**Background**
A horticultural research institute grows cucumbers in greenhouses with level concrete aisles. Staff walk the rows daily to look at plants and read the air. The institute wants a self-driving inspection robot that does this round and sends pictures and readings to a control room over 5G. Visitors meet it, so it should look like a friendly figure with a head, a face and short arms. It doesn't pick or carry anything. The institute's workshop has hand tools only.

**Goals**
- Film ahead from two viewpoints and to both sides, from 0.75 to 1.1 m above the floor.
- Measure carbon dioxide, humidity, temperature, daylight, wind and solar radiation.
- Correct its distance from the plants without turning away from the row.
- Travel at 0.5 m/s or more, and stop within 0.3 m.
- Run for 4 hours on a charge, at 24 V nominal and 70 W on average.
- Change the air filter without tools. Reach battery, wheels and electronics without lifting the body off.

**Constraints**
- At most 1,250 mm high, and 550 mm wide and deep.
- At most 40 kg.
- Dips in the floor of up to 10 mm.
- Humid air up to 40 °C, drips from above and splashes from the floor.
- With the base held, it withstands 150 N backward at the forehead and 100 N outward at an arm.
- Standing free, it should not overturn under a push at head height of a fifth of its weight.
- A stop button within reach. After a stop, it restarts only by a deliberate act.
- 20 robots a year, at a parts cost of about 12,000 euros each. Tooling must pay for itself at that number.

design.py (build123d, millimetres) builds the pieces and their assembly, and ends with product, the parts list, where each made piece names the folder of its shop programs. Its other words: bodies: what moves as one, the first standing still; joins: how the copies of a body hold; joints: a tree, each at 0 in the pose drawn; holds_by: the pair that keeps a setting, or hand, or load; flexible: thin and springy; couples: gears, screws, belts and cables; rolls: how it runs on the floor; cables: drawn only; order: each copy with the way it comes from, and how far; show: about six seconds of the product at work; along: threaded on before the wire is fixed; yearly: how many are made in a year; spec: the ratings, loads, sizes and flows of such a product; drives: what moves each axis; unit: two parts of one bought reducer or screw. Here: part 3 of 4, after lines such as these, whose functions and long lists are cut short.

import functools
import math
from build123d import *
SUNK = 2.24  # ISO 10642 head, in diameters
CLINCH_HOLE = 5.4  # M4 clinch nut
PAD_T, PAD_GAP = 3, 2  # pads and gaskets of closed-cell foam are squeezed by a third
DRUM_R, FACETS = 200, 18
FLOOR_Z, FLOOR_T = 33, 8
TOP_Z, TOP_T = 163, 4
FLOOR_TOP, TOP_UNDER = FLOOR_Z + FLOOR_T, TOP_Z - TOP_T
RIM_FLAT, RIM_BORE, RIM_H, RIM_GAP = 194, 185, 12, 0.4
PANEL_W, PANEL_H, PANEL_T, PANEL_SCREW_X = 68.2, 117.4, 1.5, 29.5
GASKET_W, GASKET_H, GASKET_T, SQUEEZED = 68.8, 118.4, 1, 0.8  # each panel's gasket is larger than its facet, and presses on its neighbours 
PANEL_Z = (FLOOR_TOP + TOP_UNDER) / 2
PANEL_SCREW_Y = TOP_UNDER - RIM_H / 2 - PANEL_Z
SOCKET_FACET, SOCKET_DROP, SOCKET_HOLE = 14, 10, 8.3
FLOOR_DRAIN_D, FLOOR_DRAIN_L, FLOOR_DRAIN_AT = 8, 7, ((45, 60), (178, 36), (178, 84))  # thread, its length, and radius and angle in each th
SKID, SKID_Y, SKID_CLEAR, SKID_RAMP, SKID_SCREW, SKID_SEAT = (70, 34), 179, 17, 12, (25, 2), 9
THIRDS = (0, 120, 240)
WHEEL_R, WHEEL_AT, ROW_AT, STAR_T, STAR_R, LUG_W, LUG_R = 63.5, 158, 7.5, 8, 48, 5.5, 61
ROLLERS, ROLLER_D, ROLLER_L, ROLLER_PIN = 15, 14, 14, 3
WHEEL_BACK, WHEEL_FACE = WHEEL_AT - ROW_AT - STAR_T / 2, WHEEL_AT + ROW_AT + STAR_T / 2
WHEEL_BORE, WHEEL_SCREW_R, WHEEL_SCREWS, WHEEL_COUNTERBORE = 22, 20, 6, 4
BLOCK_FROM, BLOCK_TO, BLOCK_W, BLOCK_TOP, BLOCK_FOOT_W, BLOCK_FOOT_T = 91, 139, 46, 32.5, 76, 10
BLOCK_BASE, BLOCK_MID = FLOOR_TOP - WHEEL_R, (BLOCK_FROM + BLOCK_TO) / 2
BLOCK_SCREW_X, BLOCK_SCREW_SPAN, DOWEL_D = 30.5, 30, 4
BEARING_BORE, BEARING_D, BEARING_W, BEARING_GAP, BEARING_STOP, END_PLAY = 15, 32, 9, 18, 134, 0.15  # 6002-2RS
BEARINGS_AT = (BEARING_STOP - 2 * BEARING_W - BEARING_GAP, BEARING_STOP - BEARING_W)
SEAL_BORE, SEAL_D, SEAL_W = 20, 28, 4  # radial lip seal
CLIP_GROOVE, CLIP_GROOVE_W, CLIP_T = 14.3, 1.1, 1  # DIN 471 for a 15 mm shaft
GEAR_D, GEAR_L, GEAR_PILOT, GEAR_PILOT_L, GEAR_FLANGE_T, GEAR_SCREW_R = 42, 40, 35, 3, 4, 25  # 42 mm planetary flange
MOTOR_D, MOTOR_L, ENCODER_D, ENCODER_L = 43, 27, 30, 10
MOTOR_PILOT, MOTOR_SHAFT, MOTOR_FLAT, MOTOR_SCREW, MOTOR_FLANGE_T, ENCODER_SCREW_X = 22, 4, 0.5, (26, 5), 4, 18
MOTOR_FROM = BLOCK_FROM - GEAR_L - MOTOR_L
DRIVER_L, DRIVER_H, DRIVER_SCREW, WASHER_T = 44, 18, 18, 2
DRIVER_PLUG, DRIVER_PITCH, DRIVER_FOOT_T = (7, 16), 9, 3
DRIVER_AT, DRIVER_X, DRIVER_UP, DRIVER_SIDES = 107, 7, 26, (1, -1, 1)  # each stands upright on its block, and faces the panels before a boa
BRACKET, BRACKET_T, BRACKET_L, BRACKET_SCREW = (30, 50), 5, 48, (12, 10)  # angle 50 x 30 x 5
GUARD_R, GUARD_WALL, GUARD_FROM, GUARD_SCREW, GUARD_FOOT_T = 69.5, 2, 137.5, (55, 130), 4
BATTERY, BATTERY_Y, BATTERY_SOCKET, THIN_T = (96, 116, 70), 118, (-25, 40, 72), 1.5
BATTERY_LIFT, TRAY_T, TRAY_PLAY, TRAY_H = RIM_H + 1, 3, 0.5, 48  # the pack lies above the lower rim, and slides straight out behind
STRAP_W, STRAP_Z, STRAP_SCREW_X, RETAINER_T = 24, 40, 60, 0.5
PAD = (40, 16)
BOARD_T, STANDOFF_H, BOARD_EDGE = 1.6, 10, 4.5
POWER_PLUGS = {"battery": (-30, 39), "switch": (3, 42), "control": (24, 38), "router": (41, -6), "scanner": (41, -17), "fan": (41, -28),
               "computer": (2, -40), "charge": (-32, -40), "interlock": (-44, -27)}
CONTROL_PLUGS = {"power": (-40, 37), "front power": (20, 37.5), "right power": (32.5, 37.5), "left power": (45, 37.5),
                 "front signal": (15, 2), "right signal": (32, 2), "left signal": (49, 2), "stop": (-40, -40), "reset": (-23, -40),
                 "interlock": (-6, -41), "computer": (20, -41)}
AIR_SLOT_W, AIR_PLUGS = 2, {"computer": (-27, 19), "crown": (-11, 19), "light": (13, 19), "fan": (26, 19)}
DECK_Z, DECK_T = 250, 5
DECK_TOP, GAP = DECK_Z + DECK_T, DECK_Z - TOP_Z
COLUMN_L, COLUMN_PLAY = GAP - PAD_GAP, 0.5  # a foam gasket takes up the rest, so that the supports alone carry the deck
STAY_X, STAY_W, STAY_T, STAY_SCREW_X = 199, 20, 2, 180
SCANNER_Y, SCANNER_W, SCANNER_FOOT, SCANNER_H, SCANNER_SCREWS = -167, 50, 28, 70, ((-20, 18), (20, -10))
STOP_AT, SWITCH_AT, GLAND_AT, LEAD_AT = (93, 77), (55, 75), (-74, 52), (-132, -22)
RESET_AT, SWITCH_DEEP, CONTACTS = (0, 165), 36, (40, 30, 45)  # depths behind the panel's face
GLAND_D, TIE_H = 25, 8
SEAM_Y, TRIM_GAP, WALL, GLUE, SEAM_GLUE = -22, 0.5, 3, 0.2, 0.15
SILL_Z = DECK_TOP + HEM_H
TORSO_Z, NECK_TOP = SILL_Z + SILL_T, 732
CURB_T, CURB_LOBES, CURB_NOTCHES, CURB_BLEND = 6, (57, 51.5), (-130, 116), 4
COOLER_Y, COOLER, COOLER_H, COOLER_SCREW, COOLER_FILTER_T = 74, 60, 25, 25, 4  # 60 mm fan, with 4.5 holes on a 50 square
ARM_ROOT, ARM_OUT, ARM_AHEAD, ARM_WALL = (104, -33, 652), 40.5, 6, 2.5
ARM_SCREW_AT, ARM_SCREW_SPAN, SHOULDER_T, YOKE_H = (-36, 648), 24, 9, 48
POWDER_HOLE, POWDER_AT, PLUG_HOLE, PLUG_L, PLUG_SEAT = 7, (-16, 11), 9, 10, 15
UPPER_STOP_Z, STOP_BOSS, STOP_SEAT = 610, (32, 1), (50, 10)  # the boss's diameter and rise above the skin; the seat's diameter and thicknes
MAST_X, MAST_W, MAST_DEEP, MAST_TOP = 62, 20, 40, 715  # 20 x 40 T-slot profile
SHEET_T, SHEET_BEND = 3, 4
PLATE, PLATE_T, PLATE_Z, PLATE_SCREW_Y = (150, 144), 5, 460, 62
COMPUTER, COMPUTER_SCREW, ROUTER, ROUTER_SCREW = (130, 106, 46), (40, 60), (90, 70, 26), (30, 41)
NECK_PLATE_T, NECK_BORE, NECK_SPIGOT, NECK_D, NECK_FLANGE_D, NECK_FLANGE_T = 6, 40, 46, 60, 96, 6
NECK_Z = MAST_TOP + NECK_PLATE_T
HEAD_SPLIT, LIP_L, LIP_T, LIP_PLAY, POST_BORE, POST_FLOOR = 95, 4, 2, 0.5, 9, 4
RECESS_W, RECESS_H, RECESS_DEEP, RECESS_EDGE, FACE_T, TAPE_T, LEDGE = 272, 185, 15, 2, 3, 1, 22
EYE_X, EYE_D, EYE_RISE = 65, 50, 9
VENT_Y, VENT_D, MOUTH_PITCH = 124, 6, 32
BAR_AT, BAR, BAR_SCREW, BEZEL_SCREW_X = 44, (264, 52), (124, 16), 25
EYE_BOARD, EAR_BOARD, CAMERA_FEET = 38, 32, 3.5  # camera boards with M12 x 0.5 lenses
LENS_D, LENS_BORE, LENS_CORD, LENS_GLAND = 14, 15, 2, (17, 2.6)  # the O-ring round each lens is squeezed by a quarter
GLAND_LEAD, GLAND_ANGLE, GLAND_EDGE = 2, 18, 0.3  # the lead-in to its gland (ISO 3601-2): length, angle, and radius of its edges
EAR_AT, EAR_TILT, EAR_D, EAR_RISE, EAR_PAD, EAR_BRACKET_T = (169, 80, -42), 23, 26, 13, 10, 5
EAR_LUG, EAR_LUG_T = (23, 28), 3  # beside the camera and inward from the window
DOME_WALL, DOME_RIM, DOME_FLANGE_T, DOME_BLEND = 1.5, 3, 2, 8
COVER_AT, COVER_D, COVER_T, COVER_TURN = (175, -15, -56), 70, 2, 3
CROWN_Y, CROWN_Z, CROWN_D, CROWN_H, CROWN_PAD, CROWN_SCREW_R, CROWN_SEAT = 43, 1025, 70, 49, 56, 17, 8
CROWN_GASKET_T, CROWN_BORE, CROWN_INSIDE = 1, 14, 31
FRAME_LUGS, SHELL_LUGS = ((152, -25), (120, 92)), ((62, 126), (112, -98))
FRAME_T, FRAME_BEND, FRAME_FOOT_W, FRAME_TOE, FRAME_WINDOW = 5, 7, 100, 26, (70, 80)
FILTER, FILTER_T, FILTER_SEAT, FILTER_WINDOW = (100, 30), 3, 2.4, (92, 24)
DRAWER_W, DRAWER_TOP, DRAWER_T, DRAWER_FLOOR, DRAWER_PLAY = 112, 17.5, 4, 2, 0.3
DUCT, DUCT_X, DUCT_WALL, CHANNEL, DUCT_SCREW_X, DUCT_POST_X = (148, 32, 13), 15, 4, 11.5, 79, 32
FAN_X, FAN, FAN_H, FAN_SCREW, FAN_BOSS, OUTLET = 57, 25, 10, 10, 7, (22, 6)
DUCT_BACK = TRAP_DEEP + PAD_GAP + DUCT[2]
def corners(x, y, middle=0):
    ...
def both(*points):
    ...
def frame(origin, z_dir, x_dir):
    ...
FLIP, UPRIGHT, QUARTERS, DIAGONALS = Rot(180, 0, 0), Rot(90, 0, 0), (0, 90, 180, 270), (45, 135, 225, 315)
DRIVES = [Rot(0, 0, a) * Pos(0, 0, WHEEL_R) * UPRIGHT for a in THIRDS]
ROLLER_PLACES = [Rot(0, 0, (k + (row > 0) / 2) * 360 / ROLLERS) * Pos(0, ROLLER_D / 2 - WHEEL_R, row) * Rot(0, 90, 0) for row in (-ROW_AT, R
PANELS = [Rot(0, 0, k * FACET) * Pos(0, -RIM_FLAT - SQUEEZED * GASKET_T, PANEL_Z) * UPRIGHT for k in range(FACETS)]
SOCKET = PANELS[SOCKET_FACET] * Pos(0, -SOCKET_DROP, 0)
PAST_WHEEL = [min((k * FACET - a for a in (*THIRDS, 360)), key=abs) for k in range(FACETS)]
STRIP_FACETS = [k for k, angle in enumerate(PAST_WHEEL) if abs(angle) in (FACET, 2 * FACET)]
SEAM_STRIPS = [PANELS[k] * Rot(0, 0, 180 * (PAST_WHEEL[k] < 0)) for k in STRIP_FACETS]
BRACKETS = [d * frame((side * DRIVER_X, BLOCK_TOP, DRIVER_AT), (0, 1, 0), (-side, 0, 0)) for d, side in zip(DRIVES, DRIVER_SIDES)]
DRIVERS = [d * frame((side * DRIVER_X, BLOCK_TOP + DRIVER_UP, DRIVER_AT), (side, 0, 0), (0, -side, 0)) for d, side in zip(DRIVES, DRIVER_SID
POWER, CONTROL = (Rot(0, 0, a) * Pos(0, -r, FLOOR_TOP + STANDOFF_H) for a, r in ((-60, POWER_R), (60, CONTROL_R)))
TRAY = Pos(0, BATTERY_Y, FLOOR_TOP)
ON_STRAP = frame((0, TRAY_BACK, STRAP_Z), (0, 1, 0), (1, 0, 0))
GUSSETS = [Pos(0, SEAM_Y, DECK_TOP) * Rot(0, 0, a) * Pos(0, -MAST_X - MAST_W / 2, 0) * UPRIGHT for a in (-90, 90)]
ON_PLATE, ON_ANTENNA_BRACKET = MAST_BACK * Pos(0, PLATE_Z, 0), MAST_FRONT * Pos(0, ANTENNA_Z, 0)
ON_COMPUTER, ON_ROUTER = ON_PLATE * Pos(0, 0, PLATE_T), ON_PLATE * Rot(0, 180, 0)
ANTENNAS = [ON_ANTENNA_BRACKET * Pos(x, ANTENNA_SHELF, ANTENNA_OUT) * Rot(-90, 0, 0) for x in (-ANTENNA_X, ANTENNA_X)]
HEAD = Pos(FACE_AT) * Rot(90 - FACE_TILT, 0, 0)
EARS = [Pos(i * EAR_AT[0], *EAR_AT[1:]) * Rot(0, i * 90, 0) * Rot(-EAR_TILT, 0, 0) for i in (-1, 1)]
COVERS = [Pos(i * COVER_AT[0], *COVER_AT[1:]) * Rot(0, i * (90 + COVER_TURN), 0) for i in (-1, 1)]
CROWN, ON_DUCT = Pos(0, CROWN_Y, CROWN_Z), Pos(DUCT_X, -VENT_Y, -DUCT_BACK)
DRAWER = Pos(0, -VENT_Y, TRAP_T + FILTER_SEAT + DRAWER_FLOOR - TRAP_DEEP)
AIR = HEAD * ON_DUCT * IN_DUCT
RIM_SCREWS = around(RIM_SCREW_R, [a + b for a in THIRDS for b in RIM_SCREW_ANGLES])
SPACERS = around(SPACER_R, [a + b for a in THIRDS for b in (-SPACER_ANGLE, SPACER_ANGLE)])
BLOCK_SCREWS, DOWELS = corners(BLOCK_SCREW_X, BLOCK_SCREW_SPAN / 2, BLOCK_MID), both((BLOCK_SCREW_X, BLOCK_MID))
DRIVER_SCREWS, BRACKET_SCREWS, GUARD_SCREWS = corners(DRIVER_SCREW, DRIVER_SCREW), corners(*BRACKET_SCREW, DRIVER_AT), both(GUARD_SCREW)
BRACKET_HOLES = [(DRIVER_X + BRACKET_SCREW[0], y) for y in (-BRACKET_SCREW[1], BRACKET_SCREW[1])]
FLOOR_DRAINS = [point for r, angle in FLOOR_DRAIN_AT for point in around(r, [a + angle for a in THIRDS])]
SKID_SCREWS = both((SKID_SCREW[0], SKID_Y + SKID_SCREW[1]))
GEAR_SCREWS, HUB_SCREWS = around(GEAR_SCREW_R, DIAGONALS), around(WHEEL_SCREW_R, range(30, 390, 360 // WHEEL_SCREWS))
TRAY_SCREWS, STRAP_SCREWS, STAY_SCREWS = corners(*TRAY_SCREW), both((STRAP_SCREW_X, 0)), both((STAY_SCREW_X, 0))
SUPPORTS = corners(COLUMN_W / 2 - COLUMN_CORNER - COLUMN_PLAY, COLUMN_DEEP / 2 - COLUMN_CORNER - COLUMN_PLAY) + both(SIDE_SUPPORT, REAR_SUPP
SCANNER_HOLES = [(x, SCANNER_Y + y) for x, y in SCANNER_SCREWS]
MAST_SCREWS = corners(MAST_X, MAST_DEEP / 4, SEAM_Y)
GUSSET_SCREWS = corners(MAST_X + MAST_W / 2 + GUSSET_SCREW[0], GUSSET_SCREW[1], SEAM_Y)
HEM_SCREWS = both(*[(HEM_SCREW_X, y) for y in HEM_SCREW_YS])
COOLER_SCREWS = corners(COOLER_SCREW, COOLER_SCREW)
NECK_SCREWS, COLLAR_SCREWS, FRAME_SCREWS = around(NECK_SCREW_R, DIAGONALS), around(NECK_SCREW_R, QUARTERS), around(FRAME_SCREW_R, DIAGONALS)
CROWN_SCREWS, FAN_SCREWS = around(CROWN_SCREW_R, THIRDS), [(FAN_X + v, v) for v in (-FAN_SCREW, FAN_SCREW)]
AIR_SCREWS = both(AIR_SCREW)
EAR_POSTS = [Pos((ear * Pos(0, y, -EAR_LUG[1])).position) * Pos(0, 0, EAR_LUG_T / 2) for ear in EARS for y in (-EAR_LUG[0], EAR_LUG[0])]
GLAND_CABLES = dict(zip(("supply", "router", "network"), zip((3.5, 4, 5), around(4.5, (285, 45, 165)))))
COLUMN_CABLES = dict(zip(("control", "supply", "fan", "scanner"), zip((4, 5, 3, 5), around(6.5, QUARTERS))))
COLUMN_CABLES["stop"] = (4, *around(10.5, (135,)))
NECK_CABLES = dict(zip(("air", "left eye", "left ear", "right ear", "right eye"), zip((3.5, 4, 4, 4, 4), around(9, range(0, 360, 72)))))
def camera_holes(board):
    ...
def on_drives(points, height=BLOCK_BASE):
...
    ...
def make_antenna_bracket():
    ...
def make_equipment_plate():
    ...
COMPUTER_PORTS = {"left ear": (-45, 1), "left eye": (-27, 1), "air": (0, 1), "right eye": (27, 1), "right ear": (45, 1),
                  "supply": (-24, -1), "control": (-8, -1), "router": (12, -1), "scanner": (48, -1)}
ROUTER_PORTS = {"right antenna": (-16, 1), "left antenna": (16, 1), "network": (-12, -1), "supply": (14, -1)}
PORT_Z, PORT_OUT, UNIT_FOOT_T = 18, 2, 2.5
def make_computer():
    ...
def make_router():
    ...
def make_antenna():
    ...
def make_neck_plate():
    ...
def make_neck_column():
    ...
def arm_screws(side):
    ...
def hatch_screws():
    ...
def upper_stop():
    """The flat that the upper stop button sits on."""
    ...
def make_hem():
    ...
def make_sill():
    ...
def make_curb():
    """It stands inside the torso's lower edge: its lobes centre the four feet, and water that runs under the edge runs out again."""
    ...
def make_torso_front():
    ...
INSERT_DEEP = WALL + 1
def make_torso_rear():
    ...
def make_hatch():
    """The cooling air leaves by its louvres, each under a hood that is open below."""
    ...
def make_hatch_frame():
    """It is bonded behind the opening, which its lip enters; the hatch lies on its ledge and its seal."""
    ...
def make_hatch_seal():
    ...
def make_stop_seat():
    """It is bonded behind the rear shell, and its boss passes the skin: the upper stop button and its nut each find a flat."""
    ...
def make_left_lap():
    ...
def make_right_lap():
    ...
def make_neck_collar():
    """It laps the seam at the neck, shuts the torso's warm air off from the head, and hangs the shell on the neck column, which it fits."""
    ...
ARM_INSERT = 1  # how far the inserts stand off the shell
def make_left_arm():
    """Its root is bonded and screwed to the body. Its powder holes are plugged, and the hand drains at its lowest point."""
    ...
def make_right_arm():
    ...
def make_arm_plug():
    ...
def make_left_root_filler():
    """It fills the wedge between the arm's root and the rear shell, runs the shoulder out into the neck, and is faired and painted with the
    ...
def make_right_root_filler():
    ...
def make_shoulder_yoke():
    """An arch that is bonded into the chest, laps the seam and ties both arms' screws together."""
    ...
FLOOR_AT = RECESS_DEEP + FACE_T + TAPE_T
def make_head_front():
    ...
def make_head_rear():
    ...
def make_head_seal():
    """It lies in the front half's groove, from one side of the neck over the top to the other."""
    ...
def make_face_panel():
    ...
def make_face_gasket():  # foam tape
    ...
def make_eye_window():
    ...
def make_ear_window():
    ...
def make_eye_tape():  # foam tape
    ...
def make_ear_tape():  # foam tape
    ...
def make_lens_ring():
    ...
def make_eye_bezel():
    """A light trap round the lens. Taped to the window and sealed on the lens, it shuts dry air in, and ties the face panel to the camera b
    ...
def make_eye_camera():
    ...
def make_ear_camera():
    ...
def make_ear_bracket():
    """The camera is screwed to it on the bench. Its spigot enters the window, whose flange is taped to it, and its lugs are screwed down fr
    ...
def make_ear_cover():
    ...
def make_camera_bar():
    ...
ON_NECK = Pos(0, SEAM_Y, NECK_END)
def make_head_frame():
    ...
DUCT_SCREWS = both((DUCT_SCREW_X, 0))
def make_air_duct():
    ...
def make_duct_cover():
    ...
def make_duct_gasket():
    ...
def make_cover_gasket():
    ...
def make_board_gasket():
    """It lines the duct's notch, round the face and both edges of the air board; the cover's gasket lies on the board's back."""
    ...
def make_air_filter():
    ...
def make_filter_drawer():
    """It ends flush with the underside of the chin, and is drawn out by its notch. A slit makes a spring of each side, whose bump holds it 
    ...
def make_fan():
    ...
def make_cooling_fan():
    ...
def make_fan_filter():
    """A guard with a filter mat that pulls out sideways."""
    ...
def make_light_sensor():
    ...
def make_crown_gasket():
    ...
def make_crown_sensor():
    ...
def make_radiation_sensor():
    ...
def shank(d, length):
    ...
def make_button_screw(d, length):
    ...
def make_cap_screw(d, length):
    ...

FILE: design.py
def make_sunk_screw(d, length):
    with BuildPart() as screw:
        revolve(half_section([*shank(d, length), (d / 2, (1 - SUNK) * d / 2), (SUNK * d / 2, 0), (0, 0)]), Axis.Z)
        extrude(hexagon({3: 2, 4: 2.5, 5: 3}[d]), -0.4 * d, mode=CUT)
    return screw.part


def make_tapping_screw(d, length):
    head, high = 0.95 * d, 0.83 * d
    with BuildPart() as screw:
        revolve(half_section([(0, -length), (0.1 * d, -length), (d / 2, 0.8 * d - length), (d / 2, 0), (head, 0), (head, high / 2), (0.63 * d, high), (0, high)]), Axis.Z)
        for w, h in ((d, 0.2 * d), (0.2 * d, d)):
            slab(w, h, high / 2, high, CUT)
    return screw.part


def make_nut(d, flats, high):
    with BuildPart() as nut:
        extrude(hexagon(flats), high)
        rod(d, 0, high, CUT)
    return nut.part


def make_lock_nut():
    with BuildPart() as nut:
        add(make_nut(4, 7, 3.2))
        revolve(half_section([(2, 3.2), (3.3, 3.2), (2.8, 5), (2, 5)]), Axis.Z)
    return nut.part


def make_ring(bore, d, z0, z1):
    with BuildPart() as part:
        revolve(half_section(ring(bore, d, z0, z1, min(0.3, (d - bore) / 8, (z1 - z0) / 4))), Axis.Z)
    return part.part


def make_clinch_nut():
    with BuildPart() as nut:
        rod(7.9, 0, 2)
        rod(CLINCH_HOLE, -0.9, 0)
        rod(4, -0.9, 2, CUT)
    return nut.part


def make_drain_plug():
    """It ends below the floor plate's top. Water leaves by two side ports in its head, and splashes find no straight way in."""
    with BuildPart() as plug:
        revolve(half_section([*shank(FLOOR_DRAIN_D, FLOOR_DRAIN_L), (FLOOR_DRAIN_D / 2, 0), (0, 0)]), Axis.Z)
        extrude(hexagon(12), 6)
        rod(5, -FLOOR_DRAIN_L, 3, CUT)
        slab(6, 12, 2, 4.5, CUT)
    return plug.part


def make_dowel():
    with BuildPart() as pin:
        rod(DOWEL_D, 0, 16)
        chamfer(pin.edges().filter_by(GeomType.CIRCLE), 0.4)
    return pin.part


def make_circlip():
    with BuildPart() as clip:
        with BuildSketch():
            Circle(CLIP_GROOVE / 2 + 2.2)
            Circle(CLIP_GROOVE / 2, mode=CUT)
            Rectangle(2, BEARING_BORE, align=(Align.CENTER, Align.MIN), mode=CUT)
        extrude(amount=-CLIP_T)
    return clip.part


# ================================================================ where the bought pieces sit
def level(points, z, turn=Rot()):
    return [Pos(x, y, z) * turn for x, y in points]


def on(places, points, z=0, turn=Rot()):
    return [place * spot for place in places for spot in level(points, z, turn)]


MIDDLE = [(0, 0)]
IN_TRAY, STRAP = TRAY * Pos(0, 0, BATTERY_LIFT), TRAY * ON_STRAP
BATTERY_PADS = [TRAY * frame((0, -BATTERY[1] / 2 - PAD_GAP, TRAY_H - PAD[1]), (0, 1, 0), (1, 0, 0)), STRAP * Pos(0, 0, STRAP_H) * FLIP]
BUTTONS = level([STOP_AT, SWITCH_AT, RESET_AT], TOP_Z)
STOP_CONTACTS = BUTTONS[0] * Rot(0, 0, THIRDS[1])
PLAIN_PANELS = PANELS[:SOCKET_FACET] + PANELS[SOCKET_FACET + 1:]
UNDER_COOLER = Pos(0, COOLER_Y, DECK_Z - COOLER_FILTER_T)
CURB_TOP = TORSO_Z + CURB_T
SCANNER = Pos(0, SCANNER_Y, TOP_Z)
STAYS = [Rot(0, 0, a) * Pos(STAY_SCREW_X, 0, TOP_Z) for a in (180, 0)]
ROLLER_COPIES = [d * Pos(0, 0, WHEEL_AT) * p for d in DRIVES for p in ROLLER_PLACES]
EYES = both((EYE_X, 0))
SHOULDER_SCREWS = arm_screws(1) + arm_screws(-1)
CAMERA_BACK = -CAMERA_FEET - BOARD_T
EAR_CAMERAS = on([HEAD * ear for ear in EARS], MIDDLE, -EAR_PAD - EAR_BRACKET_T)
EYE_CAMERAS = on([HEAD], EYES, -BAR_AT - SHEET_T)
LENS_RINGS = on(on(EYE_CAMERAS, MIDDLE, SHEET_T) + EAR_CAMERAS, MIDDLE, GLAND_LEAD + LENS_GLAND[1] / 2)
ON_COVER = HEAD * ON_DUCT * Pos(0, 0, -PAD_GAP)
ARM_PLUGS = [Pos(side * ARM_ROOT[0], *ARM_ROOT[1:]) * Rot(0, side * (180 - ARM_OUT), 0) * Rot(ARM_AHEAD, 0, 0) * Pos(0, y, PLUG_SEAT) * FLIP for side in (1, -1) for y in POWDER_AT]
# cable ties under the top plate: place and heading; and on the head frame
DRUM_TIES = {"battery": (-85, 100, 45), "control": (-3, -70, 0), "right": (10, -22, 186), "reset": (122, 85, 130), "interlock": (0, -142, 0)}
TIES = {name: Pos(x, y, TOP_UNDER) * Rot(0, 0, heading) * FLIP for name, (x, y, heading) in DRUM_TIES.items()}
TIES.update({f"{name} ear": HEAD * Pos(x, 15, -HEAD_SPLIT) * Rot(0, 0, 90) for name, x in (("right", -22), ("left", 22))})

# use: the standard part, and its places; each goes in against its own Z.
# Screws in metal go in with medium threadlocker, which the joins leave out
FASTENERS = {
    "lower rims": ("Button screw M4x16", level(RIM_SCREWS, FLOOR_Z, FLIP)),
    "spacer feet": ("Button screw M5x16", level(SPACERS, FLOOR_Z, FLIP)),

    "skid": ("Button screw M4x16", level(SKID_SCREWS, FLOOR_Z - SKID_SEAT, FLIP)),
    "drains": ("Drain plug", level(FLOOR_DRAINS, FLOOR_Z, FLIP)),
    "wheels": ("Cap screw M4x25", on(DRIVES, HUB_SCREWS, WHEEL_FACE - WHEEL_COUNTERBORE)),
    "gearboxes": ("Cap screw M3x10", on(DRIVES, GEAR_SCREWS, BLOCK_FROM - GEAR_FLANGE_T, FLIP)),
    "motors": ("Cap screw M3x10", on(DRIVES, corners(*MOTOR_SCREW), MOTOR_FROM + MOTOR_L - MOTOR_FLANGE_T, FLIP)),
    "encoders": ("Cap screw M2x6", on(DRIVES, both((ENCODER_SCREW_X, 0)), MOTOR_FROM - 2, FLIP)),
    "blocks": ("Cap screw M6x16", on_drives(BLOCK_SCREWS, BLOCK_BASE + BLOCK_FOOT_T)),
    "brackets": ("Cap screw M3x10", on(BRACKETS, BRACKET_HOLES, BRACKET_T)),
    "drivers": ("Cap screw M3x8", on(DRIVERS, DRIVER_SCREWS, DRIVER_FOOT_T)),
    "guards": ("Button screw M4x10", on_drives(GUARD_SCREWS, BLOCK_BASE + GUARD_FOOT_T)),
    "tray inserts": ("Insert M4", on([STRAP], STRAP_SCREWS, -STRAP_INSERT)),
    "tray": ("Button screw M4x10", on([TRAY], TRAY_SCREWS, TRAY_T)),
    "strap": ("Button screw M4x10", on([STRAP], STRAP_SCREWS, THIN_T)),
    "retainers": ("Retaining washer", on([STRAP], STRAP_SCREWS, 0, FLIP)),
    "standoffs": ("Standoff", STANDOFFS),
    "boards": ("Button screw M3x6", on(STANDOFFS, MIDDLE, BOARD_T)),
    "upper rims": ("Sunk screw M4x10", level(RIM_SCREWS, TOP_Z)),
    "support feet": ("Button screw M5x16", level(SUPPORTS, TOP_UNDER, FLIP)),
    "stay nuts": ("Clinch nut", [s * p for s in STAYS for p in (Pos(0, 0, STAY_T), Pos(0, 0, GAP - STAY_T) * FLIP)]),
    "stay feet": ("Button screw M4x8", level(STAY_SCREWS, TOP_UNDER, FLIP)),
    "scanner": ("Button screw M3x10", level(SCANNER_HOLES, TOP_UNDER, FLIP)),
    "button nuts": ("Panel nut", on(BUTTONS, MIDDLE, -TOP_T, FLIP)),
    "gland nut": ("Gland nut", level([GLAND_AT], TOP_UNDER, FLIP)),
    "spacer heads": ("Sunk screw M5x16", level(SPACERS, TOP_Z)),
    "socket nut": ("Socket nut", [SOCKET * FLIP]),
    "panels": ("Button screw M3x8", on(PANELS, corners(PANEL_SCREW_X, PANEL_SCREW_Y), PANEL_T)),
    "cooling fan": ("Button screw M4x40", on([UNDER_COOLER], COOLER_SCREWS, 0, FLIP)),
    "fan nuts": ("Lock nut", on([Pos(0, COOLER_Y)], COOLER_SCREWS, DECK_TOP + COOLER_H)),
    "mast feet": ("Button screw M5x16", level(MAST_SCREWS, DECK_Z, FLIP)),
    "gusset feet": ("Button screw M5x8", level(GUSSET_SCREWS, DECK_TOP + SHEET_T)),
    "slots": ("Button screw M5x8", on(T_SLOTS[:-4], MIDDLE, SHEET_T)),
    "plate": ("Button screw M5x10", on(T_SLOTS[-4:], MIDDLE, PLATE_T)),
    "support heads": ("Sunk screw M5x16", level(SUPPORTS, DECK_TOP)),
    "stay heads": ("Sunk screw M4x10", level(STAY_SCREWS, DECK_TOP)),
    "hem": ("Button screw M5x40", level(HEM_SCREWS, CURB_TOP + WASHER_T)),
    "computer": ("Button screw M4x8", on([ON_COMPUTER], corners(*COMPUTER_SCREW), UNIT_FOOT_T)),
    "router": ("Button screw M3x6", on([ON_ROUTER], corners(*ROUTER_SCREW), UNIT_FOOT_T)),
    "antenna nuts": ("Antenna nut", on(ANTENNAS, MIDDLE, -SHEET_T, FLIP)),
    "mast heads": ("Button screw M5x16", level(MAST_SCREWS, NECK_Z)),
    "neck": ("Button screw M5x12", on([Pos(0, SEAM_Y)], NECK_SCREWS, NECK_Z + NECK_FLANGE_T)),
    "collar": ("Button screw M4x10", on([Pos(0, SEAM_Y)], COLLAR_SCREWS, NECK_TOP)),
    "frame foot": ("Button screw M4x12", on([ON_NECK], FRAME_SCREWS, FRAME_T)),
    "arm inserts": ("Insert M5", on(SHOULDER_SCREWS, MIDDLE, ARM_INSERT, FLIP)),
    "arms": ("Button screw M5x20", on(SHOULDER_SCREWS, MIDDLE, -SHOULDER_T, FLIP)),
    "hatch inserts": ("Insert M3", on(hatch_screws(), MIDDLE, -INSERT_DEEP)),
    "hatch": ("Sunk screw M3x10", on(hatch_screws(), MIDDLE, -0.1)),
    "upper stop nut": ("Panel nut", on([upper_stop()], MIDDLE, -STOP_SEAT[1], FLIP)),
    "head inserts": ("Insert M4", on([HEAD], both(*FRAME_LUGS, *SHELL_LUGS), -HEAD_SPLIT, FLIP) + on([HEAD], corners(*BAR_SCREW), -BAR_AT, FLIP)),
    "bezels": ("Tapping screw 2.9x9.5", on([HEAD], BEZEL_SCREWS, -BAR_AT - SHEET_T, FLIP)),
    "eyes": ("Cap screw M2x8", on(EYE_CAMERAS, camera_holes(EYE_BOARD), CAMERA_BACK, FLIP)),
    "camera bar": ("Button screw M4x10", on([HEAD], corners(*BAR_SCREW), -BAR_AT - SHEET_T, FLIP)),
    "ears": ("Tapping screw 2.2x9.5", on(EAR_CAMERAS, camera_holes(EAR_BOARD), CAMERA_BACK, FLIP)),
    "ear brackets": ("Tapping screw 2.9x9.5", on([HEAD * top for top in EAR_POSTS], MIDDLE, -EAR_LUG_T, FLIP)),
    "air board": ("Tapping screw 2.2x6.5", on([AIR], AIR_SCREWS, 0, FLIP)),
    "fan": ("Tapping screw 2.2x16", on([HEAD * ON_DUCT], FAN_SCREWS, DUCT[2] + FAN_H)),
    "duct cover": ("Tapping screw 2.9x9.5", on([ON_COVER], [(DUCT_POST_X, 0)], -WALL, FLIP)),
    "duct": ("Tapping screw 2.9x16", on([ON_COVER], DUCT_SCREWS, -WALL, FLIP)),
    "crown": ("Button screw M4x16", on([CROWN], CROWN_SCREWS, -CROWN_SEAT, FLIP)),
    "head front": ("Button screw M4x12", on([HEAD], both(*FRAME_LUGS), -HEAD_SPLIT - FRAME_T, FLIP)),
    "head rear": ("Button screw M4x10", on([HEAD], both(*SHELL_LUGS), -HEAD_SPLIT - POST_FLOOR, FLIP)),
}


def placed(places, piece):
    return [place * piece for place in places]


def fasteners(name, piece):
    return placed([place for part, places in FASTENERS.values() if part == name for place in places], piece)


def in_drives(piece, *out):
    return placed([d * Pos(0, 0, s) for d in DRIVES for s in out], piece)


if __name__ == "__main__":
    assembly = Compound(children=[
        Location((0, 0, FLOOR_Z)) * make_floor_plate(),  # Floor plate-1
        Location((0, 0, FLOOR_Z)) * make_tail_skid(),  # Tail skid-1
        Location((0, 0, TOP_UNDER)) * make_top_plate(),  # Top plate-1
        *placed([Pos(0, 0, z) * Rot(0, 0, a) for z in (FLOOR_TOP, TOP_UNDER - RIM_H) for a in THIRDS], make_rim_segment()),  # Rim segment
        *placed(PLAIN_PANELS, make_drum_panel()),  # Drum panel
        *placed(on(PLAIN_PANELS, MIDDLE, -GASKET_T), make_panel_gasket()),  # Panel gasket
        PANELS[SOCKET_FACET] * make_socket_panel(),  # Socket panel-1
        PANELS[SOCKET_FACET] * Pos(0, 0, -GASKET_T) * make_socket_gasket(),  # Socket gasket-1
        *placed(SEAM_STRIPS, make_seam_strip()),  # Seam strip
        *placed(level(SPACERS, FLOOR_TOP), make_spacer()),  # Spacer
        *placed(level(FLOOR_DOWELS, FLOOR_Z), make_dowel()),  # Dowel
        *in_drives(make_bearing_block(), 0),  # Bearing block
        *in_drives(make_axle(), 0),  # Axle
        *in_drives(make_ring(BEARING_BORE, 20.4, 0, BEARING_W), *BEARINGS_AT),  # Bearing inner ring
        *in_drives(make_ring(21, BEARING_D, 0, BEARING_W), *BEARINGS_AT),  # Bearing outer ring
        *in_drives(make_bearing_spacer(), BEARINGS_AT[0] + BEARING_W),  # Bearing spacer
        *in_drives(make_retaining_sleeve(), BLOCK_FROM + GEAR_PILOT_L),  # Retaining sleeve
        *in_drives(make_ring(SEAL_BORE, SEAL_D, 0, SEAL_W), BLOCK_TO - SEAL_W),  # Shaft seal
        *in_drives(make_circlip(), BEARINGS_AT[0]),  # Circlip
        *in_drives(make_omni_wheel(), WHEEL_AT),  # Omni wheel
        *placed(ROLLER_COPIES, make_omni_roller()),  # Omni roller
        *in_drives(make_gearbox(), BLOCK_FROM),  # Gearbox
        *in_drives(make_planet_carrier(), BLOCK_FROM),  # Planet carrier
        *in_drives(make_sun_pinion(), BLOCK_FROM),  # Sun pinion
        *in_drives(make_motor_stator(), MOTOR_FROM),  # Motor stator
        *in_drives(make_motor_rotor(), MOTOR_FROM),  # Motor rotor
        *in_drives(make_encoder(), MOTOR_FROM),  # Encoder
        *placed(BRACKETS, make_driver_bracket()),  # Driver bracket
        *placed(DRIVERS, make_motor_driver()),  # Motor driver
        *in_drives(make_splash_guard(), 0),  # Splash guard
        *in_drives(make_guard_sealant(), 0),  # Guard sealant
        TRAY * make_battery_tray(),  # Battery tray-1
        IN_TRAY * make_battery(),  # Battery-1
        *placed(BATTERY_PADS, make_battery_pad()),  # Battery pad
        STRAP * make_battery_strap(),  # Battery strap-1
        POWER * make_power_board(),  # Power board-1
        CONTROL * make_control_board(),  # Control board-1
        SOCKET * Pos(0, 0, PANEL_T) * make_charge_socket(),  # Charge socket-1
        SOCKET * Pos(0, 0, PANEL_T) * make_dust_cap(),  # Dust cap-1
        *placed([BUTTONS[0], upper_stop()], make_stop_button()),  # Stop button
        *placed([STOP_CONTACTS, upper_stop()], make_stop_contacts()),  # Stop contacts
        *placed([BUTTONS[0], upper_stop()], make_stop_cap()),  # Stop button cap
        BUTTONS[1] * make_switch_body(),  # Main switch-1
        BUTTONS[1] * make_switch_knob(),  # Main switch knob-1
        BUTTONS[2] * make_switch_body(),  # Reset button-1
        BUTTONS[2] * make_reset_cap(),  # Reset button cap-1
        SCANNER * make_scanner_foot(),  # Laser scanner-1
        SCANNER * Pos(0, 0, SCANNER_FOOT) * make_scanner_hood(),  # Laser scanner hood-1
        Location((*GLAND_AT, TOP_Z)) * make_split_gland(),  # Split gland-1
        Location((*LEAD_AT, DECK_TOP)) * make_gland(),  # Cable gland-1
        *placed(TIES.values(), make_cable_tie()),  # Cable tie
        *placed([Pos(0, 0, z) for z in (TOP_Z, DECK_TOP)], make_column_grommet()),  # Column grommet
        *placed(level(SUPPORTS, TOP_Z), make_support()),  # Support
        Location((0, 0, TOP_Z)) * make_column(),  # Column-1
        Location((0, 0, TOP_Z + COLUMN_L)) * make_column_gasket(),  # Column gasket-1
        *placed(STAYS, make_stay()),  # Stay
        Location((0, 0, DECK_Z)) * make_deck(),  # Deck-1
        UNDER_COOLER * make_fan_filter(),  # Fan filter-1
        Location((0, COOLER_Y, DECK_TOP + COOLER_H)) * make_cooling_fan(),  # Cooling fan-1
        Location((0, 0, DECK_TOP)) * make_hem(),  # Hem-1
        *placed(level(HEM_SCREWS, DECK_TOP + WALL), make_hem_spacer()),  # Hem spacer
        Location((0, 0, SILL_Z)) * make_sill(),  # Sill-1
        Location((0, 0, TORSO_Z)) * make_curb(),  # Curb-1
        *placed(level(HEM_SCREWS, CURB_TOP), make_clamp_washer()),  # Clamp washer
        *placed(level(both((MAST_X, SEAM_Y)), DECK_TOP), make_mast_upright()),  # Mast upright
        *placed(T_SLOTS, make_t_nut()),  # T-nut
        *placed(GUSSETS, make_mast_gusset()),  # Mast gusset
        ON_PLATE * make_equipment_plate(),  # Equipment plate-1
        ON_COMPUTER * make_computer(),  # Computer-1
        ON_ROUTER * make_router(),  # Router-1
        ON_ANTENNA_BRACKET * make_antenna_bracket(),  # Antenna bracket-1
        *placed(ANTENNAS, make_antenna()),  # Antenna
        Location((0, SEAM_Y, MAST_TOP)) * make_neck_plate(),  # Neck plate-1
        Location((0, SEAM_Y, NECK_Z)) * make_neck_column(),  # Neck column-1
        ON_NECK * make_head_frame(),  # Head frame-1
        ON_NECK * Pos(0, 0, FRAME_T) * make_neck_grommet(),  # Neck grommet-1
        Location() * make_torso_front(),  # Torso front-1
        Location() * make_torso_rear(),  # Torso rear-1
        Location() * make_hatch(),  # Hatch-1
        Location() * make_hatch_frame(),  # Hatch frame-1
        Location() * make_hatch_seal(),  # Hatch seal-1
        Location() * make_stop_seat(),  # Stop seat-1
        Location() * make_left_lap(),  # Left lap-1
        Location() * make_right_lap(),  # Right lap-1
        Location() * make_neck_collar(),  # Neck collar-1
        Location() * make_left_arm(),  # Left arm-1
        Location() * make_right_arm(),  # Right arm-1
        *placed(ARM_PLUGS, make_arm_plug()),  # Arm plug
        Location() * make_left_root_filler(),  # Left root filler-1
        Location() * make_right_root_filler(),  # Right root filler-1
        Location() * make_shoulder_yoke(),  # Shoulder yoke-1
        HEAD * make_head_front(),  # Head front-1
        HEAD * make_head_rear(),  # Head rear-1
        HEAD * make_head_seal(),  # Head seal-1
        HEAD * Pos(0, 0, -FLOOR_AT) * make_face_gasket(),  # Face gasket-1
        HEAD * Pos(0, 0, -RECESS_DEEP - FACE_T) * make_face_panel(),  # Face panel-1
        *placed(on([HEAD], EYES, -RECESS_DEEP), make_eye_window()),  # Eye window
        *placed(on([HEAD], EYES, -FLOOR_AT - DOME_FLANGE_T), make_eye_tape()),  # Eye tape
        *placed(on([HEAD], EYES, -BAR_AT), make_eye_bezel()),  # Eye bezel
        HEAD * Pos(0, 0, -BAR_AT - SHEET_T) * make_camera_bar(),  # Camera bar-1
        *placed(EYE_CAMERAS, make_eye_camera()),  # Eye camera
        *placed([HEAD * ear for ear in EARS], make_ear_window()),  # Ear window
        *placed(on(EAR_CAMERAS, MIDDLE, EAR_BRACKET_T - TAPE_T), make_ear_tape()),  # Ear tape
        *placed(EAR_CAMERAS, make_ear_bracket()),  # Ear bracket
        *placed(EAR_CAMERAS, make_ear_camera()),  # Ear camera
        *placed(LENS_RINGS, make_lens_ring()),  # Lens ring
        *placed(on([HEAD * cover for cover in COVERS], MIDDLE, -COVER_T), make_ear_cover()),  # Ear cover
        HEAD * DRAWER * make_filter_drawer(),  # Filter drawer-1
        HEAD * DRAWER * Pos(0, 0, -DRAWER_FLOOR - FILTER_T) * make_air_filter(),  # Air filter-1
        HEAD * ON_DUCT * Pos(0, 0, DUCT[2]) * make_duct_gasket(),  # Duct gasket-1
        HEAD * ON_DUCT * make_air_duct(),  # Air duct-1
        ON_COVER * make_cover_gasket(),  # Cover gasket-1
        ON_COVER * make_duct_cover(),  # Duct cover-1
        AIR * Pos(0, DUCT_WALL / 2) * UPRIGHT * make_board_gasket(),  # Board gasket-1
        AIR * make_air_board(),  # Air board-1
        HEAD * ON_DUCT * Pos(FAN_X, 0, DUCT[2] + FAN_H) * make_fan(),  # Fan-1
        HEAD * Pos(0, VENT_Y) * make_light_sensor(),  # Light sensor-1
        CROWN * make_crown_gasket(),  # Crown gasket-1
        CROWN * Pos(0, 0, SQUEEZED * CROWN_GASKET_T) * make_crown_sensor(),  # Crown sensor-1
        CROWN * Pos(0, 0, SQUEEZED * CROWN_GASKET_T + CROWN_H) * make_radiation_sensor(),  # Radiation sensor-1
        *fasteners("Button screw M3x6", make_button_screw(3, 6)),  # Button screw M3x6
        *fasteners("Button screw M3x8", make_button_screw(3, 8)),  # Button screw M3x8
        *fasteners("Button screw M3x10", make_button_screw(3, 10)),  # Button screw M3x10
        *fasteners("Button screw M4x8", make_button_screw(4, 8)),  # Button screw M4x8
        *fasteners("Button screw M4x10", make_button_screw(4, 10)),  # Button screw M4x10
        *fasteners("Button screw M4x12", make_button_screw(4, 12)),  # Button screw M4x12
        *fasteners("Button screw M4x16", make_button_screw(4, 16)),  # Button screw M4x16
        *fasteners("Button screw M4x40", make_button_screw(4, 40)),  # Button screw M4x40
        *fasteners("Button screw M5x8", make_button_screw(5, 8)),  # Button screw M5x8
        *fasteners("Button screw M5x10", make_button_screw(5, 10)),  # Button screw M5x10
        *fasteners("Button screw M5x12", make_button_screw(5, 12)),  # Button screw M5x12
        *fasteners("Button screw M5x16", make_button_screw(5, 16)),  # Button screw M5x16
        *fasteners("Button screw M5x20", make_button_screw(5, 20)),  # Button screw M5x20
        *fasteners("Button screw M5x40", make_button_screw(5, 40)),  # Button screw M5x40
        *fasteners("Cap screw M2x6", make_cap_screw(2, 6)),  # Cap screw M2x6
        *fasteners("Cap screw M2x8", make_cap_screw(2, 8)),  # Cap screw M2x8
        *fasteners("Cap screw M3x8", make_cap_screw(3, 8)),  # Cap screw M3x8
        *fasteners("Cap screw M3x10", make_cap_screw(3, 10)),  # Cap screw M3x10
        *fasteners("Cap screw M4x25", make_cap_screw(4, 25)),  # Cap screw M4x25
        *fasteners("Cap screw M6x16", make_cap_screw(6, 16)),  # Cap screw M6x16
        *fasteners("Sunk screw M3x10", make_sunk_screw(3, 10)),  # Sunk screw M3x10
        *fasteners("Sunk screw M4x10", make_sunk_screw(4, 10)),  # Sunk screw M4x10
        *fasteners("Sunk screw M5x16", make_sunk_screw(5, 16)),  # Sunk screw M5x16
        *fasteners("Tapping screw 2.2x6.5", make_tapping_screw(2.2, 6.5)),  # Tapping screw 2.2x6.5
        *fasteners("Tapping screw 2.2x9.5", make_tapping_screw(2.2, 9.5)),  # Tapping screw 2.2x9.5
        *fasteners("Tapping screw 2.2x16", make_tapping_screw(2.2, 16)),  # Tapping screw 2.2x16
        *fasteners("Tapping screw 2.9x9.5", make_tapping_screw(2.9, 9.5)),  # Tapping screw 2.9x9.5
        *fasteners("Tapping screw 2.9x16", make_tapping_screw(2.9, 16)),  # Tapping screw 2.9x16
        *fasteners("Lock nut", make_lock_nut()),  # Lock nut
        *fasteners("Drain plug", make_drain_plug()),  # Drain plug
        *fasteners("Standoff", make_standoff()),  # Standoff
        *fasteners("Clinch nut", make_clinch_nut()),  # Clinch nut
        *fasteners("Panel nut", make_nut(22, 26, 4)),  # Panel nut
        *fasteners("Gland nut", make_nut(GLAND_D, 32, 5)),  # Gland nut
        *fasteners("Socket nut", make_nut(8, 13, 4)),  # Socket nut
        *fasteners("Retaining washer", make_ring(3.9, 8, 0, RETAINER_T)),  # Retaining washer
        *fasteners("Antenna nut", make_nut(6, 10, 3.2)),  # Antenna nut
        *fasteners("Insert M3", make_ring(3, 4, -6, 0)),  # Insert M3
        *fasteners("Insert M4", make_ring(4, 5, -8, 0)),  # Insert M4
        *fasteners("Insert M5", make_ring(5, 6, -10, 0)),  # Insert M5
    ])


# ================================================================ cables
def spot(place, x=0, y=0, z=0):
    return (place * Pos(x, y, z)).position


def way(place):
    return [round(v, 4) for v in Plane(place).z_dir]


def lead(d, finish, *corners_of_way):
    """A cable along straight runs, with a bend of four and a half diameters at each corner where there is room."""
    points = [Vector(p) for p in corners_of_way]
    runs = [b - a for a, b in zip(points, points[1:])]
    spots = [(points[0], runs[0])]
    for k, (corner, before, after) in enumerate(zip(points[1:], runs, runs[1:])):
        room = min(before.length * (0.48 if k else 0.95), after.length * (0.48 if k < len(runs) - 2 else 0.95))
        tangent = min(max(4.5 * d * math.tan(math.radians(before.get_angle(after)) / 2), 3 * d), room)
        spots += [(corner - before.normalized() * tangent, before), (corner + after.normalized() * tangent, after)]
    spots.append((points[-1], runs[-1]))
    return {"d": d, "finish": f"{finish} rubber", "through": [["frame", [round(v, 2) for v in p], [round(v, 3) for v in t.normalized()]] for p, t in spots]}


def rise(point, z):
    return [point, Vector(point.X, point.Y, z)]


def fall(point, z):
    return rise(point, z)[::-1]


def power(plug):
    return spot(POWER, *POWER_PLUGS[plug], BOARD_T)

def control(plug):
    return spot(CONTROL, *CONTROL_PLUGS[plug], BOARD_T)


def air(plug, z):
    """A lead that leaves the back of the air board upward, as far as z along the face."""
    x, y = AIR_PLUGS[plug]
    return [spot(AIR, x, y, -2.5), spot(AIR, x, VENT_Y - DUCT[1] / 2 + z, -2.5)]


def port(unit, size, ports, name):
    x, end = ports[name]
    return spot(unit, x, end * (size[1] / 2 + PORT_OUT), PORT_Z)


def computer(name):
    return port(ON_COMPUTER, COMPUTER, COMPUTER_PORTS, name)


def router(name):
    return port(ON_ROUTER, ROUTER, ROUTER_PORTS, name)


def up_the_column(name, z):
    _, (x, y) = COLUMN_CABLES[name]
    return [(x, y, z), (x, y, 300), *(fall(COOLER_LEAD, 300) if name == "fan" else fall(computer(name), 350))]


def up_the_neck(name, z=820):
    _, (x, y) = NECK_CABLES[name]
    return [*rise(computer(name), 600), (x, SEAM_Y + y, 680), (x, SEAM_Y + y, z)]


def through_gland(name, z0, z1):
    _, (x, y) = GLAND_CABLES[name]
    return [(GLAND_AT[0] + x, GLAND_AT[1] + y, z) for z in (z0, z1)]


def tied(name, reach=22):
    return [spot(TIES[name], x, 0, TIE_H) for x in (-reach, reach)]


def driver(wheel, plug, out):
    """A lead that comes straight at the face of a driver; the supply's socket is the upper one."""
    k = WHEELS.index(wheel)
    x = DRIVER_SIDES[k] * DRIVER_PLUG[0] * (-1 if plug == "power" else 1)
    return [spot(DRIVERS[k], x, DRIVER_PLUG[1], DRIVER_H + 2 + z) for z in (out, 0)]


def to_driver(drive, side, x, y, s, socket):
    """From the motor along its gearbox, and up to a socket in the driver's inner end."""
    across, high, end = side * (DRIVER_X + 12), BLOCK_TOP + DRIVER_UP + socket * DRIVER_PITCH, DRIVER_AT - DRIVER_L / 2 - 2
    return [spot(drive, side * x, y, s), spot(drive, side * x, min(high, y + 30), s), spot(drive, across, high, end - 12), spot(drive, across, high, end)]


def from_button(button, heading):
    """A lead that leaves the side of a barrel near its end."""
    return [spot(button * Rot(0, 0, heading), x, 0, 6 - SWITCH_DEEP) for x in (BARREL_D / 2, 40)]


WHEELS = ("front", "left", "right")
SIDES = (("right", -1), ("left", 1))
TIED_Z, COOLER_LEAD = TOP_UNDER - TIE_H, Vector(-19, COOLER_Y - 27, DECK_TOP + COOLER_H)
POWER_Z, SIGNAL_Z = (driver("front", plug, 0)[0].Z for plug in ("power", "signal"))
# Supply rails, all from the 25 V 14 Ah battery through the power board's 15 A fuse and the transistors that the main switch turns on:
#   Drives, battery voltage, 8 A at most: through the control board's 10 A fuse and its two force-guided relays in series, then a 5 A fuse and 2 x 1 mm2 to each driver.
#     A third such relay precharges the drivers through 10 ohm and a 0.3 A PTC fuse; the second closes once they stand at 96 % of the battery.
#     From each driver 3 x 0.75 mm2 to its motor's phases, and a lead each to the Hall sensors and the encoder.
#   12 V 3.3 A, from the power board's first converter: computer (2.5 A) with its USB loads (0.8 A).
#   12 V 1.2 A, from its second: router (0.7 A), laser scanner (0.3 A) and cooling fan (0.2 A), a lead each.
#   12 V 0.5 A and 3.3 V 0.1 A, made on the control board: relays and controller, and the drivers' logic, which shares a lead with CAN and the quick-stop line.
#   USB 5 V, from the computer: four cameras (0.3 A each) and the air board (0.4 A), which feeds the crown sensor (RS485), the light sensor and the fan.
#   Charging: 29.4 V 3 A from the socket through a 5 A fuse and a diode to the battery. The socket's third core comes from its break contact, which the plug opens.
# Stop: either button (their contacts are in series), the charger's plug, a lasting lean of 7 degrees or the loss of the controller's heartbeat drops a latch and the quick-stop line.
#   The precharge relay opens at once; the drivers ramp down in a third of a second, then the other two open. The drivers stay awake, count on and short the phases.
#   Only the reset button sets the latch again, and only if all three relays have opened and the charger's plug is out.
# Plugs that carry different voltages are of different kinds. All pass the grommets and the split gland as they are, and the router's small one the deck's gland.
CABLES = [
    lead(6, "red", *rise(spot(IN_TRAY, *BATTERY_SOCKET), TIED_Z), *tied("battery")[::-1], (-135, 30, TIED_Z), *fall(power("battery"), TIED_Z)),
    lead(6, "red", *rise(power("control"), TIED_Z), *tied("control", 10), *fall(control("power"), TIED_Z)),
    lead(3, "black", *from_button(BUTTONS[1], 215), (-35, 35, 152), *fall(power("switch"), 152)),
    lead(4, "black", *[spot(STOP_CONTACTS, 0, -CONTACTS[1] / 2 - y, -24) for y in (0, 26)], (143, 0, 139), (168, -70, 139), *fall(control("stop"), 139)),
    lead(COLUMN_CABLES["stop"][0], "black", *[spot(STOP_CONTACTS, 0, CONTACTS[1] / 2 + y, -24) for y in (0, 26)], *[(*COLUMN_CABLES["stop"][1], z) for z in (139, 290)],
         (82, 36, 290), (82, 36, 570), *[spot(upper_stop(), -CONTACTS[0] / 2 - x, 0, -32) for x in (30, 0)]),
    lead(3.5, "black", *from_button(BUTTONS[2], -30), *tied("reset")[::-1], (140, 0, TIED_Z), (145, -55, TIED_Z), *fall(control("reset"), 125)),
    lead(4, "red", spot(SOCKET, 0, 0, PANEL_T - 13), spot(SOCKET, 0, 0, -28), *fall(power("charge"), PANEL_Z - SOCKET_DROP - 12)),
    lead(2.5, "grey", *rise(power("interlock"), TIED_Z), (-60, -115, TIED_Z), *tied("interlock"), (60, -115, TIED_Z), *fall(control("interlock"), 145)),
    lead(5.5, "red", *rise(control("front power"), POWER_Z), *driver("front", "power", 58)),
    lead(5.5, "red", *rise(control("left power"), POWER_Z), *driver("left", "power", 0)[1:]),
    lead(5.5, "red", *rise(control("right power"), TIED_Z), *tied("right"), (-60, -34, 140), *driver("right", "power", 62)),
    lead(4, "grey", *rise(control("front signal"), SIGNAL_Z), *driver("front", "signal", 70)),
    lead(4, "grey", *rise(control("left signal"), SIGNAL_Z), *driver("left", "signal", 20)),
    lead(4, "grey", *rise(control("right signal"), 138), (75, -42, 138), (-30, -32, 130), (-70, -30, 124), *driver("right", "signal", 62)),
    *[cable for drive, side in zip(DRIVES, DRIVER_SIDES) for cable in (
        lead(5.5, "black", *to_driver(drive, side, 4.5, MOTOR_D / 2 + 3, MOTOR_FROM + 13, -1)),
        lead(3, "black", *to_driver(drive, side, -1.5, MOTOR_D / 2 + 3, MOTOR_FROM + 13, 0)),
        lead(3, "grey", *to_driver(drive, side, -4.5, ENCODER_D / 2 + 4, MOTOR_FROM - 5, 1)))],
    lead(COLUMN_CABLES["supply"][0], "red", *rise(power("computer"), 115), (-50, -85, 115), (25, -30, 129), *up_the_column("supply", 132)),
    lead(COLUMN_CABLES["control"][0], "grey", *rise(control("computer"), 122), (120, -70, 122), (50, -40, 122), *up_the_column("control", 122)),
    lead(COLUMN_CABLES["fan"][0], "red", *rise(power("fan"), 141), (-35, -85, 141), (-30, 22, 141), *up_the_column("fan", 141)),
    lead(GLAND_CABLES["router"][0], "black", *rise(power("router"), 105), (-45, -20, 105), (-45, 20, 140), *through_gland("router", 135, 222), (-135, 30, 199), (*LEAD_AT, 205),
         (*LEAD_AT, 350), (-110, 15, 350), (-25, 15, 350), *fall(router("supply"), 350)),
    lead(GLAND_CABLES["supply"][0], "black", *rise(power("scanner"), 110), (-52, -22, 110), (-55, 21, 140), *through_gland("supply", 140, 210), (-125, -30, 172), (-95, -120, 170),
         spot(SCANNER, -60, 12, 14), spot(SCANNER, -30, 12, 14)),
    lead(GLAND_CABLES["network"][0], "#e0a020", spot(SCANNER, -30, -14, 14), spot(SCANNER, -62, -14, 14), (-125, -125, 174), (-150, -40, 176), (-150, 5, 192), (-115, 18, 228),
         *through_gland("network", 228, 133), *up_the_column("scanner", 133)),
    lead(5, "blue", *rise(router("network"), 340), *fall(computer("router"), 340)),
    *[lead(3, "black", *rise(router(f"{name} antenna"), 548), *fall(spot(antenna, 0, 0, -10), 548)) for (name, _), antenna in zip(SIDES, ANTENNAS)],
    *[cable for (name, side), eye, ear in zip(SIDES, EYE_CAMERAS, EAR_CAMERAS) for cable in (
        lead(NECK_CABLES[f"{name} eye"][0], "black", *up_the_neck(f"{name} eye"), spot(eye, -side * 20, -28, -36), spot(eye, 0, 0, -36), spot(eye, 0, 0, CAMERA_BACK - 4)),
        lead(NECK_CABLES[f"{name} ear"][0], "black", *up_the_neck(f"{name} ear", 815), *tied(f"{name} ear", 30), spot(ear, 0, 0, -60), spot(ear, 0, 0, CAMERA_BACK - 4)))],
    lead(NECK_CABLES["air"][0], "grey", *up_the_neck("air", 822), *air("computer", -55)[::-1]),
    lead(4, "black", *air("crown", 70), *fall(spot(CROWN, 0, 0, -5.2), 965)),
    lead(2.5, "grey", *air("light", VENT_Y - 30), spot(HEAD, 0, VENT_Y, -DUCT_BACK), spot(HEAD, 0, VENT_Y, -WALL - 8)),
    lead(2, "red", *air("fan", -75), *[spot(HEAD * ON_DUCT, FAN_X, y, z) for y, z in ((VENT_Y - 75, -2.5), (28, 4), (28, DUCT[2] + 4), (FAN / 2, DUCT[2] + 4))]),
]


# ================================================================ order of assembly
# Service: fuses, boards and drivers are reached behind the three panels between two wheels, of which the middle one comes off first; the drivers' screws face that way.
# The battery slides straight out behind, once three panels and its strap are off. The lower stop button's contact block then drops off its barrel, and comes out the same way; the upper one's is reached through the hatch.
# A wheel, leaning out a little, drops through its slot, once the panel before it and its six screws are out.
# The computer lies behind the hatch, and the cameras in the head, whose halves have four screws each. The air filter's drawer pulls out under the chin, without a tool.
UP, DOWN, AHEAD, BEHIND = [0, 0, 1], [0, 0, -1], [0, -1, 0], [0, 1, 0]
FACE_OUT, FACE_IN, FACE_DOWN = way(HEAD), way(HEAD * FLIP), way(HEAD * UPRIGHT)


def copies(name, count, group=0):
    return [f"{name}-{group * count + k + 1}" for k in range(count)]


def put(names, start=None, travel=40):
    names = [names] if isinstance(names, str) else names
    return {"put": names, "from": start, "travel": travel} if start else {"put": names}


def group(name, *steps):
    return {"group": name, "steps": list(steps)}


def named(use):
    """The copies and places of the fasteners of one use."""
    uses, (part, places) = list(FASTENERS), FASTENERS[use]
    before = sum(len(FASTENERS[u][1]) for u in uses[:uses.index(use)] if FASTENERS[u][0] == part)
    return [(f"{part}-{before + k + 1}", place) for k, place in enumerate(places)]


def fasten(use, first=0, count=None, travel=24):
    """One step for each direction from which these fasteners come."""
    steps = {}
    for name, place in named(use)[first:first + count if count else None]:
        steps.setdefault(tuple(way(place)), []).append(name)
    return [put(names, list(start), travel) for start, names in steps.items()]


def seated(use, hosts):
    return [[name, host, "press"] for (name, _), host in zip(named(use), hosts)]


def bearing(n):
    return [f"Bearing inner ring-{n}", f"Bearing outer ring-{n}"]


def drive_steps(i):
    n, out, back = i + 1, way(DRIVES[i]), way(DRIVES[i] * FLIP)
    return [
        group(f"motor {n}", put([f"Motor stator-{n}", f"Motor rotor-{n}"]), put(f"Sun pinion-{n}", out, 15), put(f"Encoder-{n}", back, 15), *fasten("encoders", 2 * i, 2)),
        group(f"drive {n}", put(f"Bearing block-{n}"), put(bearing(2 * n), back, 50), put(f"Shaft seal-{n}", out, 10), put(f"Axle-{n}", out, 50),
              put(f"Bearing spacer-{n}", back), put(bearing(2 * n - 1), back, 25), put(f"Circlip-{n}", back, 15), put(f"Retaining sleeve-{n}", back, 15),
              put([f"Gearbox-{n}", f"Planet carrier-{n}"], back, 25), *fasten("gearboxes", 4 * i, 4, 12), put(f"@motor {n}", back, 25), *fasten("motors", 4 * i, 4),
              put([f"Omni wheel-{n}", *copies("Omni roller", 2 * ROLLERS, i)], out, 10), *fasten("wheels", WHEEL_SCREWS * i, WHEEL_SCREWS, 35)),
        put(f"@drive {n}", UP, 100), *fasten("blocks", 4 * i, 4)]


def poured(names):
    return {"put": names, "in_place": "poured"}


def panel_parts(k):
    n = k + (k < SOCKET_FACET)
    return ("Socket panel-1", "Socket gasket-1") if k == SOCKET_FACET else (f"Drum panel-{n}", f"Panel gasket-{n}")


def panel_steps(k):
    (panel, gasket), out, back = panel_parts(k), way(PANELS[k]), way(PANELS[k] * FLIP)
    steps = [put(panel), put(gasket, back, 10)]
    if k in STRIP_FACETS:
        steps += [put(f"Seam strip-{STRIP_FACETS.index(k) + 1}", back, 10)]
    if k == SOCKET_FACET:
        steps += [put("Charge socket-1", out, 20), *fasten("socket nut"), put("Dust cap-1", out, 10)]
    return [group(f"panel {k + 1}", *steps), put(f"@panel {k + 1}", out, 25)]


def ear_steps(k):
    n, inward = k + 1, way(EAR_CAMERAS[k] * FLIP)
    path = [[40 * v for v in inward], [100 * v for v in FACE_IN]]
    return [put(f"Ear cover-{n}", way(HEAD * COVERS[k]), 20), {"put": [f"Ear window-{n}"], "path": path}, {"put": [f"@ear {n}"], "path": path}]


ORDER = [
    put("Floor plate-1"), put(copies("Dowel", 6), UP, 15), put(copies("Rim segment", 3), UP, 20), *fasten("lower rims"), put(copies("Spacer", 6), UP), *fasten("spacer feet"),
    put("Tail skid-1", DOWN), *fasten("skid"), *fasten("drains"),
    *[step for i in range(3) for step in drive_steps(i)],
    put(copies("Splash guard", 3), UP, 100), *fasten("guards"), poured(copies("Guard sealant", 3)), put(copies("Driver bracket", 3), UP), *fasten("brackets"),
    group("tray", put("Battery tray-1"), *fasten("tray inserts", travel=12), put("Battery pad-1", BEHIND, 10)), put("@tray", UP, 120), *fasten("tray"),
    *fasten("standoffs"), put(["Power board-1", "Control board-1"], UP, 120), *fasten("boards"),
    *[group(f"stay {k + 1}", put(f"Stay-{k + 1}"), *fasten("stay nuts", 2 * k, 2, 6)) for k in range(2)],
    group("top", put("Top plate-1"), put(copies("Rim segment", 3, 1), DOWN, 20), *fasten("upper rims"), put(copies("Support", len(SUPPORTS)), UP), *fasten("support feet"),
          put("@stay 1", UP), put("@stay 2", UP), *fasten("stay feet"), put(["Laser scanner-1", "Laser scanner hood-1"], UP), *fasten("scanner"),
          put(["Stop button-1", "Stop button cap-1"], UP), put(["Main switch-1", "Main switch knob-1"], UP), put(["Reset button-1", "Reset button cap-1"], UP),
          *fasten("button nuts", travel=40), put("Stop contacts-1", DOWN, 15), put("Split gland-1", UP), *fasten("gland nut"), put("Column grommet-1", UP),
          put(copies("Cable tie", len(DRUM_TIES)), DOWN, 10)),
    put("@top", UP, 60), *fasten("spacer heads"), put("Column-1", UP, 100), put("Column gasket-1", UP),
    *[put(f"Motor driver-{n}", way(place), 50) for n, place in enumerate(DRIVERS, 1)], *fasten("drivers"),
    group("strap", put("Battery strap-1"), put("Battery pad-2", AHEAD, 25), *fasten("strap"), *fasten("retainers", travel=12)),
    put("Battery-1", BEHIND, 150), put("@strap", BEHIND, 50),
    *[step for k in sorted(range(FACETS), key=lambda k: abs(PAST_WHEEL[k])) for step in panel_steps(k)], *fasten("panels"),
    group("mast", put("Deck-1"), put(["Column grommet-2", "Cable gland-1", "Cooling fan-1"], UP), put("Fan filter-1", DOWN), *fasten("cooling fan", travel=45), *fasten("fan nuts"),
          put(copies("Mast upright", 2), UP), *fasten("mast feet"),
          put(copies("T-nut", 4), UP, MAST_L), put(copies("Mast gusset", 2), UP), *fasten("gusset feet"), *fasten("slots", 0, 4)),
    put("@mast", UP), *fasten("support heads"), *fasten("stay heads"),
    put("Hem-1", UP, MAST_L + 10), put(copies("Hem spacer", 4), UP), put("Sill-1", UP, MAST_L), put("Curb-1", UP, MAST_L), put(copies("Clamp washer", 4), UP),
    *fasten("hem", travel=45), put(copies("T-nut", len(T_SLOTS))[4:], UP, MAST_L),
    group("antennas", put("Antenna bracket-1"), put(copies("Antenna", 2), UP), *fasten("antenna nuts", travel=12)), put("@antennas", AHEAD), *fasten("slots", 4, 2),
    group("equipment", put("Equipment plate-1"), put("Router-1", AHEAD), *fasten("router"), put("Computer-1", BEHIND), *fasten("computer")),
    put("@equipment", BEHIND, 70), *fasten("plate"),
    put("Neck plate-1", UP), *fasten("mast heads"), put("Neck column-1", UP), *fasten("neck"),
